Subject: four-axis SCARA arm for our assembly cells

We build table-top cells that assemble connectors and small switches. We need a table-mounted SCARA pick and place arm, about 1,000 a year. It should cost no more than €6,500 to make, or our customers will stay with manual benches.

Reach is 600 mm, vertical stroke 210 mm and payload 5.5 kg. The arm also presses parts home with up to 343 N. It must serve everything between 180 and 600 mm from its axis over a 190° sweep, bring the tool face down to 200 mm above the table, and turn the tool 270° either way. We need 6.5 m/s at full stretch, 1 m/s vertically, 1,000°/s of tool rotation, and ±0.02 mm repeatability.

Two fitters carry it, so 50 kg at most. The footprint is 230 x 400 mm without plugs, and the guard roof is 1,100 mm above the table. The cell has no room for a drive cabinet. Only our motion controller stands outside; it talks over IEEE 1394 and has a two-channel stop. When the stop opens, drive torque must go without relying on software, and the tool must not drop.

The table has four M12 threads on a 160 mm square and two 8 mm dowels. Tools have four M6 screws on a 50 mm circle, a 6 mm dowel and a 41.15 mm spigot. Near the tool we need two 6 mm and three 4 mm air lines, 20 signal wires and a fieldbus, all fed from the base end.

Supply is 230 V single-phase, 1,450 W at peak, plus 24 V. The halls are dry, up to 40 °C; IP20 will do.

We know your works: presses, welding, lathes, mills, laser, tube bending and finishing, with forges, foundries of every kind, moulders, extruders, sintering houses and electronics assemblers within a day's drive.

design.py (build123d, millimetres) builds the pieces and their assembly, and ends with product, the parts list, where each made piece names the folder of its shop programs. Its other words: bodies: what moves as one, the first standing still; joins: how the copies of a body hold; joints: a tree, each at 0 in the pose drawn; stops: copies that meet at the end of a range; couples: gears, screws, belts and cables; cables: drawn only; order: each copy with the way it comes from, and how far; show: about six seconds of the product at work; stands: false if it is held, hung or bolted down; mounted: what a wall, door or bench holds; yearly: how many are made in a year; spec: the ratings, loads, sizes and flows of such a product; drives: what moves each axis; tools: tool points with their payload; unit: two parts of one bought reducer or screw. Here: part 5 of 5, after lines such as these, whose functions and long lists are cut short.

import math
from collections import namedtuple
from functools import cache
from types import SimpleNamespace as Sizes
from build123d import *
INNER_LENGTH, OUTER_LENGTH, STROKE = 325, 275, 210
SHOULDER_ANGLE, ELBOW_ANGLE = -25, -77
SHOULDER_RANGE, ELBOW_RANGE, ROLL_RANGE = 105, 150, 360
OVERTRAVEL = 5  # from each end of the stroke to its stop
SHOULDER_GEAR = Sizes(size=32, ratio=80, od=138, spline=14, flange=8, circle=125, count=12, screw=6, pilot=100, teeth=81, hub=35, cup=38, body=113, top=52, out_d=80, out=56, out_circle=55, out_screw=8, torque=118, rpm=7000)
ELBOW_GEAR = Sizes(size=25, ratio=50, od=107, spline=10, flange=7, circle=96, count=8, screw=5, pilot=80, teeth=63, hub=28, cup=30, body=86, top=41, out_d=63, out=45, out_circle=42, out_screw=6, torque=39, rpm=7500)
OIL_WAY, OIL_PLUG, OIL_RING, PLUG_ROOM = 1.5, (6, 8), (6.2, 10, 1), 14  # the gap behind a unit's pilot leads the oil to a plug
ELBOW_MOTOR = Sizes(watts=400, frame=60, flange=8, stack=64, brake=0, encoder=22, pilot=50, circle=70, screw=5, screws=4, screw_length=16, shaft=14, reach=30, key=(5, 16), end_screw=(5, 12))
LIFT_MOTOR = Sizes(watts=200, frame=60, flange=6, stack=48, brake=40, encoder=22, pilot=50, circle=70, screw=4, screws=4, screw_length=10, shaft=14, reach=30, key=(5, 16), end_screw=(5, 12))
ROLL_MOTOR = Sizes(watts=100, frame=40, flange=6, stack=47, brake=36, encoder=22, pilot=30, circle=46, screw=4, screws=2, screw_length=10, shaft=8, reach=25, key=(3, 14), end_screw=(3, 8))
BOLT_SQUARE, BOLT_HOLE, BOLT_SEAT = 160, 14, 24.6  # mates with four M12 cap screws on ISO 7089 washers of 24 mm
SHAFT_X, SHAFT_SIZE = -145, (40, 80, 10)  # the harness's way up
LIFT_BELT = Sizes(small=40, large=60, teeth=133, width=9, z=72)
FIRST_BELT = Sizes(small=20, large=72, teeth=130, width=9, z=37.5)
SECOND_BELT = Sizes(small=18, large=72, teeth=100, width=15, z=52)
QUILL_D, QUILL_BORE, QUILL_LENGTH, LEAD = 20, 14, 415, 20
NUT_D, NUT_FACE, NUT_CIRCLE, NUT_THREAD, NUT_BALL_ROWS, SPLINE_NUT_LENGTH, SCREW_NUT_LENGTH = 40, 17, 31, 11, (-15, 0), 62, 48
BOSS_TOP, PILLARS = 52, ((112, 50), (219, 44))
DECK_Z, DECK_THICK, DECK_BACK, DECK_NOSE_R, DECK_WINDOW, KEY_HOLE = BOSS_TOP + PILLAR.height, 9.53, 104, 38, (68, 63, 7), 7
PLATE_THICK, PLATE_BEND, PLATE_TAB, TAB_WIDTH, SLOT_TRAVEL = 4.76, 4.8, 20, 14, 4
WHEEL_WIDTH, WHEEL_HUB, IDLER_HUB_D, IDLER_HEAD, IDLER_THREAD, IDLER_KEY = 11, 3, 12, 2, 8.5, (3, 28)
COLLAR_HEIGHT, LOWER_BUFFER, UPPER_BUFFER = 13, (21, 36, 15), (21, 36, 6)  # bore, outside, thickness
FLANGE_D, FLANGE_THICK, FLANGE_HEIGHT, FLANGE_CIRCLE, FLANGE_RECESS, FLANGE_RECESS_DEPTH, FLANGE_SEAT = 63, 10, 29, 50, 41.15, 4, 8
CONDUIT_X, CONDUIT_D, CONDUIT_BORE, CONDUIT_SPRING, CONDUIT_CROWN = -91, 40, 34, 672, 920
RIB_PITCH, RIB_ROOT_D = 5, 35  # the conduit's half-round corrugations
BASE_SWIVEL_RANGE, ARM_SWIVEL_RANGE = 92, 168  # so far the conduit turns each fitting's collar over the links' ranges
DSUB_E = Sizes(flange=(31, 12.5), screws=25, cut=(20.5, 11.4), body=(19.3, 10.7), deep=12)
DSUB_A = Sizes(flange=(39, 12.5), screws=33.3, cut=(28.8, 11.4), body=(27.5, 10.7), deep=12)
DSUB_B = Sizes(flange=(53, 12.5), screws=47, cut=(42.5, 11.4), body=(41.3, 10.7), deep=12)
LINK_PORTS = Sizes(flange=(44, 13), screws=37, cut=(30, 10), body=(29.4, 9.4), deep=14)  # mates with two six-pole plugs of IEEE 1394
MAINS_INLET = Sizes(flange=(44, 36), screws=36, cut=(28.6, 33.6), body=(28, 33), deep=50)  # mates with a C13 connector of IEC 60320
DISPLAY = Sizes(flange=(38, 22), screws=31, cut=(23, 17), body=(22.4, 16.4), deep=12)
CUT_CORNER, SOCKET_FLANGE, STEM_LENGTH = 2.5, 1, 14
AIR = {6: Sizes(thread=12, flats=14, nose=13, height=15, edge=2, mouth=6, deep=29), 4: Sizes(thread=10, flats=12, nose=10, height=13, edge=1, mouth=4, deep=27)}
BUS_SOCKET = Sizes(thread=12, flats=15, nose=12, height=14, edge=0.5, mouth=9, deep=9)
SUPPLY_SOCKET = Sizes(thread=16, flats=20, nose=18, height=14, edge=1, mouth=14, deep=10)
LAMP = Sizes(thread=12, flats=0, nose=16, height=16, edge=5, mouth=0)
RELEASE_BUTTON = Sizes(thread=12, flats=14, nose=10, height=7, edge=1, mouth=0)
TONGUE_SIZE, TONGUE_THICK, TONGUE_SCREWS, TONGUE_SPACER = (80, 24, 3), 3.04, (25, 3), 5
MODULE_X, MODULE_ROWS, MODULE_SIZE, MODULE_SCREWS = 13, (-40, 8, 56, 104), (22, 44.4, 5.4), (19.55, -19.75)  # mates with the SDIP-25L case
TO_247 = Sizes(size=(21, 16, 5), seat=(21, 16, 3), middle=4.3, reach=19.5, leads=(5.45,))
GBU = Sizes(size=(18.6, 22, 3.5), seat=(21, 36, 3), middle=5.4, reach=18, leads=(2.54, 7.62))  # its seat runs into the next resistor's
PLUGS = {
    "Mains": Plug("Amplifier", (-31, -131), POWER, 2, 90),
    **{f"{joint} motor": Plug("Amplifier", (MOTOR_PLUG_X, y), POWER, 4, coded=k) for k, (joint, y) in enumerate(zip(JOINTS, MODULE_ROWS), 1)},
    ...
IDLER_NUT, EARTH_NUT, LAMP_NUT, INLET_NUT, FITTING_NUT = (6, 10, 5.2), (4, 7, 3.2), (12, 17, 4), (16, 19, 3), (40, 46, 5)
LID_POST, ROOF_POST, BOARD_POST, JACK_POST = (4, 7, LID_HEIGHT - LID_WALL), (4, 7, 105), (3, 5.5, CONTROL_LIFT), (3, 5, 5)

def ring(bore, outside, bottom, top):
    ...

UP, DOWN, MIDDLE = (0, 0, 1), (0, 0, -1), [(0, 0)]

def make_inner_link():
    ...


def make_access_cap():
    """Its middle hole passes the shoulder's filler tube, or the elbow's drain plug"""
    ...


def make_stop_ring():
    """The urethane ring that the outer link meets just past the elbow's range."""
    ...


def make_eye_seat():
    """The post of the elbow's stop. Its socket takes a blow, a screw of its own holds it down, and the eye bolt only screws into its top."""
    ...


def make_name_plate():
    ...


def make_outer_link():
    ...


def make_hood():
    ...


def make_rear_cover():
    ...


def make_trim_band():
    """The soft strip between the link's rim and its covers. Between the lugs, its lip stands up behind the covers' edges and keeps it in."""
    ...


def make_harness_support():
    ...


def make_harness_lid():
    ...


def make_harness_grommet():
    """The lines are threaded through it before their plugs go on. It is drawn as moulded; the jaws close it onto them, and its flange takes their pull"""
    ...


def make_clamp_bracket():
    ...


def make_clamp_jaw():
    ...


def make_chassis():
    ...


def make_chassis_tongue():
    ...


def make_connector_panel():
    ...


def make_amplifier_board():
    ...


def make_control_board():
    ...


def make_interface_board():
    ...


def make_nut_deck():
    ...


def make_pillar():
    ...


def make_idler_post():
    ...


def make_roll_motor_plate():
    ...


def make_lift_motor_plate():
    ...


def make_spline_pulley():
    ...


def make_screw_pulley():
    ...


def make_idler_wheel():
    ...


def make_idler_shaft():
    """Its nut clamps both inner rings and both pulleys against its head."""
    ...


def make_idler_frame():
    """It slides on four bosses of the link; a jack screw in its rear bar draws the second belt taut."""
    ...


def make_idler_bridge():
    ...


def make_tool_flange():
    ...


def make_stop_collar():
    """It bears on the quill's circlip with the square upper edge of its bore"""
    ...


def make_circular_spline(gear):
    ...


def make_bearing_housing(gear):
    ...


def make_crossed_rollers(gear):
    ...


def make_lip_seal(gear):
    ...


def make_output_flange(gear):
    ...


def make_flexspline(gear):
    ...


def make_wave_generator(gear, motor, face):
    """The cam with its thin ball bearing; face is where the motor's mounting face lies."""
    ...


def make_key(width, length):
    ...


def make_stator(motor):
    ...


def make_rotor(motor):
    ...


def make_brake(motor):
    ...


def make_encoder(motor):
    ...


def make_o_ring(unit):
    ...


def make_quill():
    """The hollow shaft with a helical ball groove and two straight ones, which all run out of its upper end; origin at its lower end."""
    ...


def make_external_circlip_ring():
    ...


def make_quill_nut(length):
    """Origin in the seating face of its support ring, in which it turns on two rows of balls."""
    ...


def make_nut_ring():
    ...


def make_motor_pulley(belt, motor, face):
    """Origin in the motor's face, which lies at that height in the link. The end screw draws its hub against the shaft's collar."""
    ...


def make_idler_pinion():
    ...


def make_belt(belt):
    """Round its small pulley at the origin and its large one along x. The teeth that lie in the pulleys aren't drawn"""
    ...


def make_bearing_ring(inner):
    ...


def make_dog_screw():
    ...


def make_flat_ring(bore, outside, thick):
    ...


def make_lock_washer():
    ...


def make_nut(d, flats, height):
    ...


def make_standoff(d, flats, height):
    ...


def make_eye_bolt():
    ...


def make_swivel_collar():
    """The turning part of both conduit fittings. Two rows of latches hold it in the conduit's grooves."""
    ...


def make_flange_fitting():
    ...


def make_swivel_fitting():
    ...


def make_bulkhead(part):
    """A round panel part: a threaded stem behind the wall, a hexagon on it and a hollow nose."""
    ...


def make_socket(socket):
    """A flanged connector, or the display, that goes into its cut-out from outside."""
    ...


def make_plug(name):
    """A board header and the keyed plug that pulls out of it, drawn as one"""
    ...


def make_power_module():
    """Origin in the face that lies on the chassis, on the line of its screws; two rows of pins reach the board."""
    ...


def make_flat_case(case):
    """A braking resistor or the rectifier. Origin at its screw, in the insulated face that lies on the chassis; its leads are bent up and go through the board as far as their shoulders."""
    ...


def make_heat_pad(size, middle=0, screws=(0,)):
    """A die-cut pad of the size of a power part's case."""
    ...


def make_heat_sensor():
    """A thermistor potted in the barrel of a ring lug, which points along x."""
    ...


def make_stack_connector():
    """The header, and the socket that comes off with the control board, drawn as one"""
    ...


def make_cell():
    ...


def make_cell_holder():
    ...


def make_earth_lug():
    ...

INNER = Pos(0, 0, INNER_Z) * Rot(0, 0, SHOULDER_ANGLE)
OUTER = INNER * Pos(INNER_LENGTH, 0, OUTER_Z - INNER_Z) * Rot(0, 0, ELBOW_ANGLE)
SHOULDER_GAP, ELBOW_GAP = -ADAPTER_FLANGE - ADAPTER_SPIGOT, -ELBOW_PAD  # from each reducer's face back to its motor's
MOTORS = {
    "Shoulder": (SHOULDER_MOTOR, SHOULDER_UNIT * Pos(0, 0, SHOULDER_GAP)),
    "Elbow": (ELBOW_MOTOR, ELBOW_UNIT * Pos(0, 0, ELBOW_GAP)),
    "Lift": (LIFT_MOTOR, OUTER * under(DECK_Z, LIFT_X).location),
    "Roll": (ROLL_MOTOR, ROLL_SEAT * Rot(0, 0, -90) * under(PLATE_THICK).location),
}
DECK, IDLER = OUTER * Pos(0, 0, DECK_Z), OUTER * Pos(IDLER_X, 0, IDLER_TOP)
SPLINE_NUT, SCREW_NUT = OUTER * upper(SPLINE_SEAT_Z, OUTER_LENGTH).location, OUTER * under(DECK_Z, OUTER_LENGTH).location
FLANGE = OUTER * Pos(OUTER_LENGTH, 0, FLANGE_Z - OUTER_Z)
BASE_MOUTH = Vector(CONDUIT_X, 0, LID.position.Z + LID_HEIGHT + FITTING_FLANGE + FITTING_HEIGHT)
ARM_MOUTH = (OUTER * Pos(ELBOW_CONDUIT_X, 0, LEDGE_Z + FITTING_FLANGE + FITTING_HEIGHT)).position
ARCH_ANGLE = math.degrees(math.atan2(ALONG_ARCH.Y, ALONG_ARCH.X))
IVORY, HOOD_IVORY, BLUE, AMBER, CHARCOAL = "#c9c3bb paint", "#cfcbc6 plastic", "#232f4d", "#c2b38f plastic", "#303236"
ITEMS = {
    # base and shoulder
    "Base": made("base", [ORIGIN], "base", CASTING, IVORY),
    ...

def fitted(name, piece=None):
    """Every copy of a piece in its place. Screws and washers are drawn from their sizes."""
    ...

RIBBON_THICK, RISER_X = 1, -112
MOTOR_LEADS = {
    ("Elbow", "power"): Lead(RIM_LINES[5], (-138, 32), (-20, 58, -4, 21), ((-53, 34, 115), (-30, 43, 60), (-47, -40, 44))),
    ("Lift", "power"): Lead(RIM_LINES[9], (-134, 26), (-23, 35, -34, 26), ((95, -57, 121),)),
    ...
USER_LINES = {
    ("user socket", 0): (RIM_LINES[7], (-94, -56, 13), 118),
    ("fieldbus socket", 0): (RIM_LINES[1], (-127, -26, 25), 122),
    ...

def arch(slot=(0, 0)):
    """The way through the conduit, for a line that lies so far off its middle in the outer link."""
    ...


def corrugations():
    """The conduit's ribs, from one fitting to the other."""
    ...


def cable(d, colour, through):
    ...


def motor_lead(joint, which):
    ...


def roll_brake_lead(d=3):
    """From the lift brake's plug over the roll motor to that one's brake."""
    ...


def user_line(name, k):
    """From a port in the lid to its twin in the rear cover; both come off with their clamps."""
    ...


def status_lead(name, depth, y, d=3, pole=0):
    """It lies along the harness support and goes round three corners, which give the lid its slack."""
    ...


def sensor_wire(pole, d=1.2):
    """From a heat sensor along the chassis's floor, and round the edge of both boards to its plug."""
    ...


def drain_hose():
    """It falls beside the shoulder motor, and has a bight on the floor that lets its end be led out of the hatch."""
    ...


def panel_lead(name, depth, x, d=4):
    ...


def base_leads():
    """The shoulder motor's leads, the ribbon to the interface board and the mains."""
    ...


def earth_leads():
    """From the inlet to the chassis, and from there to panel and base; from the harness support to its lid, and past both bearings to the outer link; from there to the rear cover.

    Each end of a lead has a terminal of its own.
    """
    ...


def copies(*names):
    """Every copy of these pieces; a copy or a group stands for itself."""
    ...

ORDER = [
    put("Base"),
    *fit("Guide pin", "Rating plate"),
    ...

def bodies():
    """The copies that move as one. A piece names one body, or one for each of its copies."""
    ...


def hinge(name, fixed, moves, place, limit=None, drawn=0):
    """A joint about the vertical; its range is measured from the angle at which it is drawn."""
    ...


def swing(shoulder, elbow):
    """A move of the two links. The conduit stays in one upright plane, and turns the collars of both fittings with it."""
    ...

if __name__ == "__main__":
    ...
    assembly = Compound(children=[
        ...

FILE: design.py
        *fitted("Shoulder reducer screw"),  # Shoulder reducer screw
        *fitted("Inner link", make_inner_link()),  # Inner link
        *fitted("Shoulder output washer"),  # Shoulder output washer
        *fitted("Shoulder output screw"),  # Shoulder output screw
        *fitted("Elbow output washer"),  # Elbow output washer
        *fitted("Elbow output screw"),  # Elbow output screw
        *fitted("Access cap", make_access_cap()),  # Access cap
        *fitted("Access cap screw"),  # Access cap screw
        *fitted("Stop ring", make_stop_ring()),  # Stop ring
        *fitted("Eye seat", make_eye_seat()),  # Eye seat
        *fitted("Eye seat washer"),  # Eye seat washer
        *fitted("Eye seat screw"),  # Eye seat screw
        *fitted("Eye bolt", make_eye_bolt()),  # Eye bolt
        *fitted("Name plate", make_name_plate()),  # Name plate
        *fitted("Outer link", make_outer_link()),  # Outer link
        *fitted("Elbow stator", make_stator(ELBOW_MOTOR)),  # Elbow stator
        *fitted("Elbow rotor", make_rotor(ELBOW_MOTOR)),  # Elbow rotor
        *fitted("Elbow encoder", make_encoder(ELBOW_MOTOR)),  # Elbow encoder
        *fitted("Elbow motor screw"),  # Elbow motor screw
        *fitted("Elbow circular spline", make_circular_spline(ELBOW_GEAR)),  # Elbow circular spline
        *fitted("Elbow bearing housing", make_bearing_housing(ELBOW_GEAR)),  # Elbow bearing housing
        *fitted("Elbow crossed rollers", make_crossed_rollers(ELBOW_GEAR)),  # Elbow crossed rollers
        *fitted("Elbow lip seal", make_lip_seal(ELBOW_GEAR)),  # Elbow lip seal
        *fitted("Elbow output flange", make_output_flange(ELBOW_GEAR)),  # Elbow output flange
        *fitted("Elbow flexspline", make_flexspline(ELBOW_GEAR)),  # Elbow flexspline
        *fitted("Elbow wave generator", make_wave_generator(ELBOW_GEAR, ELBOW_MOTOR, ELBOW_GAP)),  # Elbow wave generator
        *fitted("Elbow O-ring", make_o_ring(ELBOW_GEAR)),  # Elbow O-ring
        *fitted("Elbow motor O-ring", make_o_ring(ELBOW_MOTOR)),  # Elbow motor O-ring
        *fitted("Elbow key", make_key(*ELBOW_MOTOR.key)),  # Elbow key
        *fitted("Elbow end washer"),  # Elbow end washer
        *fitted("Elbow end screw"),  # Elbow end screw
        *fitted("Elbow plug seal", make_flat_ring(*OIL_RING)),  # Elbow plug seal
        *fitted("Elbow oil plug"),  # Elbow oil plug
        *fitted("Elbow reducer screw"),  # Elbow reducer screw
        *fitted("Arm earth lug", make_earth_lug()),  # Arm earth lug
        *fitted("Arm earth screw"),  # Arm earth screw
        *fitted("Spline nut", make_quill_nut(SPLINE_NUT_LENGTH)),  # Spline nut
        *fitted("Nut support ring", make_nut_ring()),  # Nut support ring
        *fitted("Spline ring screw"),  # Spline ring screw
        *fitted("Spline pulley", make_spline_pulley()),  # Spline pulley
        *fitted("Spline pulley screw"),  # Spline pulley screw
        *fitted("Idler frame", make_idler_frame()),  # Idler frame
        *fitted("Idler post", make_idler_post()),  # Idler post
        *fitted("Idler bridge", make_idler_bridge()),  # Idler bridge
        *fitted("Bridge screw"),  # Bridge screw
        *fitted("Idler bearing outer ring", make_bearing_ring(inner=False)),  # Idler bearing outer ring
        *fitted("Idler bearing inner ring", make_bearing_ring(inner=True)),  # Idler bearing inner ring
        *fitted("Keeper washer"),  # Keeper washer
        *fitted("Keeper screw"),  # Keeper screw
        *fitted("Idler shaft", make_idler_shaft()),  # Idler shaft
        *fitted("Idler key", make_key(*IDLER_KEY)),  # Idler key
        *fitted("Idler pinion", make_idler_pinion()),  # Idler pinion
        *fitted("Idler wheel", make_idler_wheel()),  # Idler wheel
        *fitted("Idler nut washer"),  # Idler nut washer
        *fitted("Idler nut", make_nut(*IDLER_NUT)),  # Idler nut
        *fitted("Idler washer"),  # Idler washer
        *fitted("Idler screw"),  # Idler screw
        *fitted("Idler jack screw"),  # Idler jack screw
        *fitted("Roll motor plate", make_roll_motor_plate()),  # Roll motor plate
        *fitted("Roll stator", make_stator(ROLL_MOTOR)),  # Roll stator
        *fitted("Roll rotor", make_rotor(ROLL_MOTOR)),  # Roll rotor
        *fitted("Roll encoder", make_encoder(ROLL_MOTOR)),  # Roll encoder
        *fitted("Roll brake", make_brake(ROLL_MOTOR)),  # Roll brake
        *fitted("Roll motor screw"),  # Roll motor screw
        *fitted("Roll motor pulley", make_motor_pulley(FIRST_BELT, ROLL_MOTOR, BOSS_TOP + PLATE_THICK)),  # Roll motor pulley
        *fitted("Roll key", make_key(*ROLL_MOTOR.key)),  # Roll key
        *fitted("Roll end washer"),  # Roll end washer
        *fitted("Roll end screw"),  # Roll end screw
        *fitted("Roll plate washer"),  # Roll plate washer
        *fitted("Roll plate screw"),  # Roll plate screw
        *fitted("Roll jack screw"),  # Roll jack screw
        *fitted("First roll belt", make_belt(FIRST_BELT)),  # First roll belt
        *fitted("Second roll belt", make_belt(SECOND_BELT)),  # Second roll belt
        *fitted("Lift belt", make_belt(LIFT_BELT)),  # Lift belt
        *fitted("Pillar", make_pillar()),  # Pillar
        *fitted("Nut deck", make_nut_deck()),  # Nut deck
        *fitted("Deck screw"),  # Deck screw
        *fitted("Ball screw nut", make_quill_nut(SCREW_NUT_LENGTH)),  # Ball screw nut
        *fitted("Screw ring screw"),  # Screw ring screw
        *fitted("Screw pulley", make_screw_pulley()),  # Screw pulley
        *fitted("Screw pulley screw"),  # Screw pulley screw
        *fitted("Lift motor plate", make_lift_motor_plate()),  # Lift motor plate
        *fitted("Lift stator", make_stator(LIFT_MOTOR)),  # Lift stator
        *fitted("Lift rotor", make_rotor(LIFT_MOTOR)),  # Lift rotor
        *fitted("Lift encoder", make_encoder(LIFT_MOTOR)),  # Lift encoder
        *fitted("Lift brake", make_brake(LIFT_MOTOR)),  # Lift brake
        *fitted("Lift motor screw"),  # Lift motor screw
        *fitted("Lift motor pulley", make_motor_pulley(LIFT_BELT, LIFT_MOTOR, DECK_Z)),  # Lift motor pulley
        *fitted("Lift key", make_key(*LIFT_MOTOR.key)),  # Lift key
        *fitted("Lift end washer"),  # Lift end washer
        *fitted("Lift end screw"),  # Lift end screw
        *fitted("Lift plate washer"),  # Lift plate washer
        *fitted("Lift plate screw"),  # Lift plate screw
        *fitted("Lift jack screw"),  # Lift jack screw
        *fitted("Quill", make_quill()),  # Quill
        *fitted("Tool flange", make_tool_flange()),  # Tool flange
        *fitted("Flange clamp screw"),  # Flange clamp screw
        *fitted("Flange locating screw", make_dog_screw()),  # Flange locating screw
        *fitted("Upper buffer", make_flat_ring(*UPPER_BUFFER)),  # Upper buffer
        *fitted("Stop collar", make_stop_collar()),  # Stop collar
        *fitted("Collar clamp screw"),  # Collar clamp screw
        *fitted("Lower buffer", make_flat_ring(*LOWER_BUFFER)),  # Lower buffer
        *fitted("Quill circlip", make_external_circlip_ring()),  # Quill circlip
        *fitted("Trim band", make_trim_band()),  # Trim band
        *fitted("Rear cover", make_rear_cover()),  # Rear cover
        *fitted("Rear cover screw"),  # Rear cover screw
        *fitted("Cover earth lug", make_earth_lug()),  # Cover earth lug
        *fitted("Cover earth screw"),  # Cover earth screw
        *fitted("Hood", make_hood()),  # Hood
        *fitted("Hood screw"),  # Hood screw
        *fitted("Roof post", make_standoff(*ROOF_POST)),  # Roof post
        *fitted("Roof screw"),  # Roof screw
        *fitted("Swivel fitting", make_swivel_fitting()),  # Swivel fitting
        *fitted("Arm swivel collar", make_swivel_collar()),  # Arm swivel collar
        *fitted("Fitting lock nut", make_nut(*FITTING_NUT)),  # Fitting lock nut
        *fitted("Arm 6 mm air union", make_bulkhead(AIR[6])),  # Arm 6 mm air union
        *fitted("Arm 4 mm air union", make_bulkhead(AIR[4])),  # Arm 4 mm air union
        *fitted("Arm fieldbus socket", make_bulkhead(BUS_SOCKET)),  # Arm fieldbus socket
        *fitted("Arm user socket", make_socket(DSUB_A)),  # Arm user socket
        *fitted("Arm jack post", make_standoff(*JACK_POST)),  # Arm jack post
        *fitted("Harness support", make_harness_support()),  # Harness support
        *fitted("Harness support screw"),  # Harness support screw
        *fitted("Support earth lug", make_earth_lug()),  # Support earth lug
        *fitted("Support earth screw"),  # Support earth screw
        *fitted("Lid post", make_standoff(*LID_POST)),  # Lid post
        *fitted("Harness lid", make_harness_lid()),  # Harness lid
        *fitted("Lid screw"),  # Lid screw
        *fitted("Lid earth lug", make_earth_lug()),  # Lid earth lug
        *fitted("Lid earth screw"),  # Lid earth screw
        *fitted("Flange fitting", make_flange_fitting()),  # Flange fitting
        *fitted("Base swivel collar", make_swivel_collar()),  # Base swivel collar
        *fitted("Fitting screw"),  # Fitting screw
        *fitted("Harness grommet", make_harness_grommet()),  # Harness grommet
        *fitted("Clamp bracket", make_clamp_bracket()),  # Clamp bracket
        *fitted("Clamp jaw", make_clamp_jaw()),  # Clamp jaw
        *fitted("Clamp bracket screw"),  # Clamp bracket screw
        *fitted("Clamp bracket washer"),  # Clamp bracket washer
        *fitted("Clamp jaw screw"),  # Clamp jaw screw
        *fitted("Base 6 mm air union", make_bulkhead(AIR[6])),  # Base 6 mm air union
        *fitted("Base 4 mm air union", make_bulkhead(AIR[4])),  # Base 4 mm air union
        *fitted("Base fieldbus socket", make_bulkhead(BUS_SOCKET)),  # Base fieldbus socket
        *fitted("Base user socket", make_socket(DSUB_B)),  # Base user socket
        *fitted("Base jack post", make_standoff(*JACK_POST)),  # Base jack post
        *fitted("Status lamp", make_bulkhead(LAMP)),  # Status lamp
        *fitted("Lamp nut", make_nut(*LAMP_NUT)),  # Lamp nut
        *fitted("Brake release button", make_bulkhead(RELEASE_BUTTON)),  # Brake release button
        *fitted("Status display", make_socket(DISPLAY)),  # Status display
        *fitted("Display screw"),  # Display screw
        *fitted("Chassis", make_chassis()),  # Chassis
        *fitted("Chassis screw"),  # Chassis screw
        *fitted("Chassis tongue", make_chassis_tongue()),  # Chassis tongue

        *fitted("Tongue spacer", ring(4.3, 8, 0, TONGUE_SPACER)),  # Tongue spacer
        *fitted("Tongue screw"),  # Tongue screw
        *fitted("Connector panel", make_connector_panel()),  # Connector panel
        *fitted("Panel screw"),  # Panel screw
        *fitted("Mains inlet", make_socket(MAINS_INLET)),  # Mains inlet
        *fitted("24 V inlet", make_bulkhead(SUPPLY_SOCKET)),  # 24 V inlet
        *fitted("Inlet nut", make_nut(*INLET_NUT)),  # Inlet nut
        *fitted("Link socket", make_socket(LINK_PORTS)),  # Link socket
        *fitted("Nine-pole socket", make_socket(DSUB_E)),  # Nine-pole socket
        *fitted("Signal socket", make_socket(DSUB_A)),  # Signal socket
        *fitted("Panel jack post", make_standoff(*JACK_POST)),  # Panel jack post
        *fitted("Inlet screw"),  # Inlet screw
        *fitted("Panel earth lug", make_earth_lug()),  # Panel earth lug
        *fitted("Panel earth screw"),  # Panel earth screw
        *fitted("Panel earth nut", make_nut(*EARTH_NUT)),  # Panel earth nut
        *fitted("Panel earth lock washer", make_lock_washer()),  # Panel earth lock washer
        *fitted("Bonding washer"),  # Bonding washer
        *fitted("Bonding nut", make_nut(*EARTH_NUT)),  # Bonding nut
        *fitted("Chassis earth lug", make_earth_lug()),  # Chassis earth lug
        *fitted("Chassis earth screw"),  # Chassis earth screw
        *fitted("Amplifier board", make_amplifier_board()),  # Amplifier board
        *fitted("Power module", make_power_module()),  # Power module
        *fitted("Module screw"),  # Module screw
        *fitted("Braking resistor", make_flat_case(TO_247)),  # Braking resistor
        *fitted("Resistor screw"),  # Resistor screw
        *fitted("Rectifier", make_flat_case(GBU)),  # Rectifier
        *fitted("Rectifier screw"),  # Rectifier screw
        *fitted("Module pad", make_heat_pad(MODULE_SIZE, screws=MODULE_SCREWS)),  # Module pad
        *fitted("Resistor pad", make_heat_pad(TO_247.size, TO_247.middle)),  # Resistor pad
        *fitted("Rectifier pad", make_heat_pad(GBU.size, GBU.middle)),  # Rectifier pad
        *fitted("Heat sensor", make_heat_sensor()),  # Heat sensor
        *fitted("Heat sensor screw"),  # Heat sensor screw
        *fitted("Mains plug", make_plug("Mains")),  # Mains plug
        *fitted("Shoulder motor plug", make_plug("Shoulder motor")),  # Shoulder motor plug
        *fitted("Elbow motor plug", make_plug("Elbow motor")),  # Elbow motor plug
        *fitted("Lift motor plug", make_plug("Lift motor")),  # Lift motor plug
        *fitted("Roll motor plug", make_plug("Roll motor")),  # Roll motor plug
        *fitted("Amplifier screw"),  # Amplifier screw
        *fitted("Board post", make_standoff(*BOARD_POST)),  # Board post
        *fitted("Stack connector", make_stack_connector()),  # Stack connector
        *fitted("Control board", make_control_board()),  # Control board
        *fitted("Control screw"),  # Control screw
        *fitted("Logic plug", make_plug("Logic")),  # Logic plug
        *fitted("Link plug", make_plug("Link")),  # Link plug
        *fitted("Trunk plug", make_plug("Trunk")),  # Trunk plug
        *fitted("Signals plug", make_plug("Signals")),  # Signals plug
        *fitted("Safety plug", make_plug("Safety")),  # Safety plug
        *fitted("Serial plug", make_plug("Serial")),  # Serial plug
        *fitted("Heat sensor plug", make_plug("Heat sensor")),  # Heat sensor plug
        *fitted("Interface board", make_interface_board()),  # Interface board
        *fitted("Interface plug", make_plug("Interface")),  # Interface plug
        *fitted("Shoulder encoder plug", make_plug("Shoulder encoder")),  # Shoulder encoder plug
        *fitted("Elbow encoder plug", make_plug("Elbow encoder")),  # Elbow encoder plug
        *fitted("Lift encoder plug", make_plug("Lift encoder")),  # Lift encoder plug
        *fitted("Roll encoder plug", make_plug("Roll encoder")),  # Roll encoder plug
        *fitted("Brake plug", make_plug("Brake")),  # Brake plug
        *fitted("Status plug", make_plug("Status")),  # Status plug
        *fitted("Interface screw"),  # Interface screw
        *fitted("Cell holder", make_cell_holder()),  # Cell holder
        *fitted("Encoder cell", make_cell()),  # Encoder cell
    ])

product = {
    "name": "SCARA pick and place arm",
    "yearly": 1000,
    "pieces": {name: item.entry for name, item in ITEMS.items()},
    "bodies": bodies(),
    "joins": [
        *[[plate, "Inner link-1", "glue"] for plate in copies("Name plate")],
        ["Rating plate-1", "Base-1", "glue"],
        *[[pin, "Base-1", "press"] for pin in copies("Guide pin")],
        ["Clocking pin-1", "Motor adapter-1", "press"],
        ["Tool flange-1", "Quill-1", "clamp"],
        ["Stop collar-1", "Quill-1", "clamp"],
        ["Quill circlip-1", "Quill-1", "snap"],
        ["Upper buffer-1", "Tool flange-1", "glue"],
        ["Lower buffer-1", "Stop collar-1", "glue"],
        ["Input seal-1", "Motor adapter-1", "press"],
        ["Drain clip-1", "Drain cap-1", "clamp"],
        *[[bracket, grommet, "clamp"] for bracket, grommet in zip(copies("Clamp bracket"), copies("Harness grommet"))],
        *[[part, "Amplifier board-1", "solder"] for part in copies("Power module", "Braking resistor", "Rectifier", "Stack connector")],
        *[[f"{name} plug-1", f"{plug.board} board-1", "solder"] for name, plug in PLUGS.items()],
        ["Cell holder-1", "Interface board-1", "solder"],
        ["Encoder cell-1", "Cell holder-1", "snap"],
    ],
    "joints": [
        # Shoulder, elbow and roll have the ranges that the controller allows. The stop pads and the stop ring lie just past them; the roll has no stop.
        hinge("shoulder", "base", "inner link", INNER, SHOULDER_RANGE, SHOULDER_ANGLE),
        hinge("elbow", "inner link", "outer link", OUTER, ELBOW_RANGE, ELBOW_ANGLE),
        hinge("roll", "outer link", "spline nut", SPLINE_NUT, ROLL_RANGE),
        # The lift's range is its stroke and the overtravel to both stops.
        {"name": "lift", "type": "slide", "on": "spline nut", "moves": "quill", "at": list(SPLINE_NUT.position), "axis": list(UP), "range": [-STROKE - OVERTRAVEL, OVERTRAVEL]},
        hinge("shoulder rotor", "base", "shoulder rotor", MOTORS["Shoulder"][1]),
        *[hinge(f"{joint.lower()} rotor", "outer link", f"{joint.lower()} rotor", MOTORS[joint][1]) for joint in ("Elbow", "Lift", "Roll")],
        hinge("screw nut", "outer link", "screw nut", SCREW_NUT),
        hinge("idler", "outer link", "idler", IDLER),
        # The fittings' collars have no drive: the conduit turns them, so that it bends but never twists. Any pose of the links has its collar angles, from swing().
        hinge("base swivel", "base", "base swivel", Pos(BASE_MOUTH), BASE_SWIVEL_RANGE, round(ARCH_ANGLE)),
        hinge("arm swivel", "outer link", "arm swivel", Pos(ARM_MOUTH), ARM_SWIVEL_RANGE, round(ARCH_ANGLE) - SHOULDER_ANGLE - ELBOW_ANGLE),
    ],
    "stops": [
        {"joint": "lift", "at": OVERTRAVEL, "between": ["Upper buffer-1", "Spline nut-1"]},
        {"joint": "lift", "at": -STROKE - OVERTRAVEL, "between": ["Lower buffer-1", "Ball screw nut-1"]},
    ],
    "couples": [
        {"follows": "shoulder rotor", "drive": "shoulder", "ratio": -SHOULDER_GEAR.ratio, "between": ["Shoulder wave generator-1", "Shoulder flexspline-1"], "unit": True},
        {"follows": "elbow rotor", "drive": "elbow", "ratio": ELBOW_GEAR.ratio, "between": ["Elbow wave generator-1", "Elbow flexspline-1"], "unit": True},
        # While the quill rolls, the lift motor also turns the screw nut along with it, one to one. Here the nut follows the lift alone
        {"follows": "screw nut", "drive": "lift", "ratio": -360 / LEAD, "between": ["Ball screw nut-1", "Quill-1"], "unit": True},
        {"follows": "lift rotor", "drive": "screw nut", "between": ["Lift motor pulley-1", "Screw pulley-1"], "belt": "Lift belt-1"},
        {"follows": "idler", "drive": "roll", "between": ["Idler pinion-1", "Spline pulley-1"], "belt": "Second roll belt-1"},
        {"follows": "roll rotor", "drive": "idler", "between": ["Roll motor pulley-1", "Idler wheel-1"], "belt": "First roll belt-1"},
    ],
    "drives": [
        {"joint": "shoulder", "by": ["Shoulder stator-1", "Shoulder rotor-1"], "rated": SHOULDER_GEAR.torque, "peak": 180, "speed": 386},
        {"joint": "elbow", "by": ["Elbow stator-1", "Elbow rotor-1"], "rated": ELBOW_GEAR.torque, "peak": 80, "speed": 720},
        {"joint": "lift", "by": ["Lift stator-1", "Lift rotor-1"], "rated": 240, "peak": 343, "speed": 1100, "brake": True, "with": "roll"},
        {"joint": "roll", "by": ["Roll stator-1", "Roll rotor-1"], "rated": 4.2, "peak": 12, "speed": 1200, "brake": True},
    ],
    "tools": [{"on": "Tool flange-1", "at": list(FLANGE.position), "payload_kg": 5.5}],
    # Rails:
    #   230 V AC, 10 A: the inlet with its fuse and filter, black lead, then varistor, two stop relays, and a charging PTC with its bypass relay on the amplifier board.
    #   Earth: the inlet's lead has its own screw on the chassis; two more screws there take the leads to the panel's stud and to the base.
    #   The harness support is screwed to the base on bare metal, and has leads to its lid and to the outer link, which has one to the rear cover.
    #   325 V DC bus: the rectifier on the chassis and the capacitors, for the four power modules (10 A each). Above 390 V a fused chopper burns what the motors give back in the two braking resistors.
    #   24 V: 24 V inlet, "Logic" lead, control board. One 3 A fuse feeds the brakes (0.3 A each), the relay coils and the lamp, one of 2 A the user's outputs.
    #   15 V (gates), 25 V (the dynamic brake's relays), 5 V (encoders, display), 3.3 V (processors): converters on the two boards, isolated for the live side. 3.6 V: the encoders' cell on the interface board.
    # Shoulder, elbow, lift and roll motors (6, 5, 3 and 3 A at the joints' peaks): one power module and one orange lead each.
    # Encoders (green leads), lift brake (white; the roll brake hangs on its plug), lamp, display and brake release button (thin grey): all end on the interface board, which stays in the base.
    # One ribbon joins that to the control board's four RS-485 inputs and its switches for brake and lamp.
    # Stop button: on the controller, which brakes the axes and then opens the two channels of the "Safety" lead. Each channel feeds one force-guided relay.
    # The first also feeds the gate supply, the second lets the modules out of shut-down: either takes the torque away without a processor.
    # The feed of both brakes runs through a contact of each relay, in series, so either channel also sets the brakes.
    # The controller closes them again only if both relays' break contacts have closed. Without the first relay's coil voltage a transistor empties the bus in half a second.
    # Dynamic brake: shoulder, elbow and roll each have a relay whose break contacts join the motor's phases through two 6.8 ohm resistors. They drop when either channel opens,
    # the 24 V fails or the processor trips. Stretched, with 5.5 kg and from full speed, the shoulder then stops in about 35 degrees and the elbow in about 65.
    # Heat sensors (thin white wires): two thermistors on the chassis, read by the control board's processor. It slows the program from 60 C, and at 70 C or with a sensor
    # open or shorted it stops the axes and drops the relays. It also holds the chopper's mean to 100 W, which keeps the resistors' film under 160 C.
    # Power cap: the same processor cuts the links' torque so that the four motors take at most 1,300 W in all, and slows the program to match.
    "cables": [
        cable(RIB_ROOT_D, CHARCOAL, arch()),  # the corrugated polyamide conduit: its tube and its ribs
        cable(CONDUIT_D - RIB_ROOT_D, CHARCOAL, corrugations()),
        *[motor_lead(*lead) for lead in MOTOR_LEADS],
        roll_brake_lead(),
        *[user_line(*port) for port in USER_LINES],
        status_lead("Status lamp", STEM_LENGTH, -26),
        *[status_lead("Brake release button", STEM_LENGTH, pole - 30, 1.6, 3 * pole) for pole in (1, -1)],
        *[status_lead("Status display", DISPLAY.deep, 2 * pole - 35, 1.6, 3 * pole) for pole in (1, 0, -1)],
        panel_lead("Logic", STEM_LENGTH, SHAFT_X + 13),
        panel_lead("Link", LINK_PORTS.deep, SHAFT_X + 18),
        panel_lead("Signals", DSUB_A.deep, SHAFT_X + 3, RIBBON_THICK),
        panel_lead("Safety", DSUB_E.deep, SHAFT_X + 7),
        panel_lead("Serial", DSUB_E.deep, SHAFT_X + 12),
        *base_leads(),
        *earth_leads(),
        *[sensor_wire(pole) for pole in range(1, PLUGS["Heat sensor"].poles + 1)],
        drain_hose(),
    ],
    "order": ORDER,
    "show": [
        {"move": {**swing(-25, -20), "roll": 60}, "seconds": 0.8},
        {"move": {"lift": -STROKE}, "seconds": 0.7},
        {"move": {"lift": -20}, "seconds": 0.6},
        {"move": {**swing(60, 20), "roll": -300}, "seconds": 1.6},
        {"move": {"lift": -STROKE}, "seconds": 0.7},
        {"move": {"lift": 0}, "seconds": 0.6},
        {"move": {**swing(0, 0), "roll": 0}, "seconds": 1.2},
    ],
    "stands": False,
    "mounted": ["Base-1"],
    "spec": {
        "grams": 41000,
        "volts": 230,
        "watts": 1450,  # at its peak; hard cycling takes about 900 on average
        "ip": 20,
        "mates": [["Base-1", f"holes {BOLT_SQUARE}"], ["Tool flange-1", f"PCD {FLANGE_CIRCLE}"]],
        "loads": [{"on": "Tool flange-1", "newtons": 343, "way": list(UP), "at": list(FLANGE.position)}],
    },
}
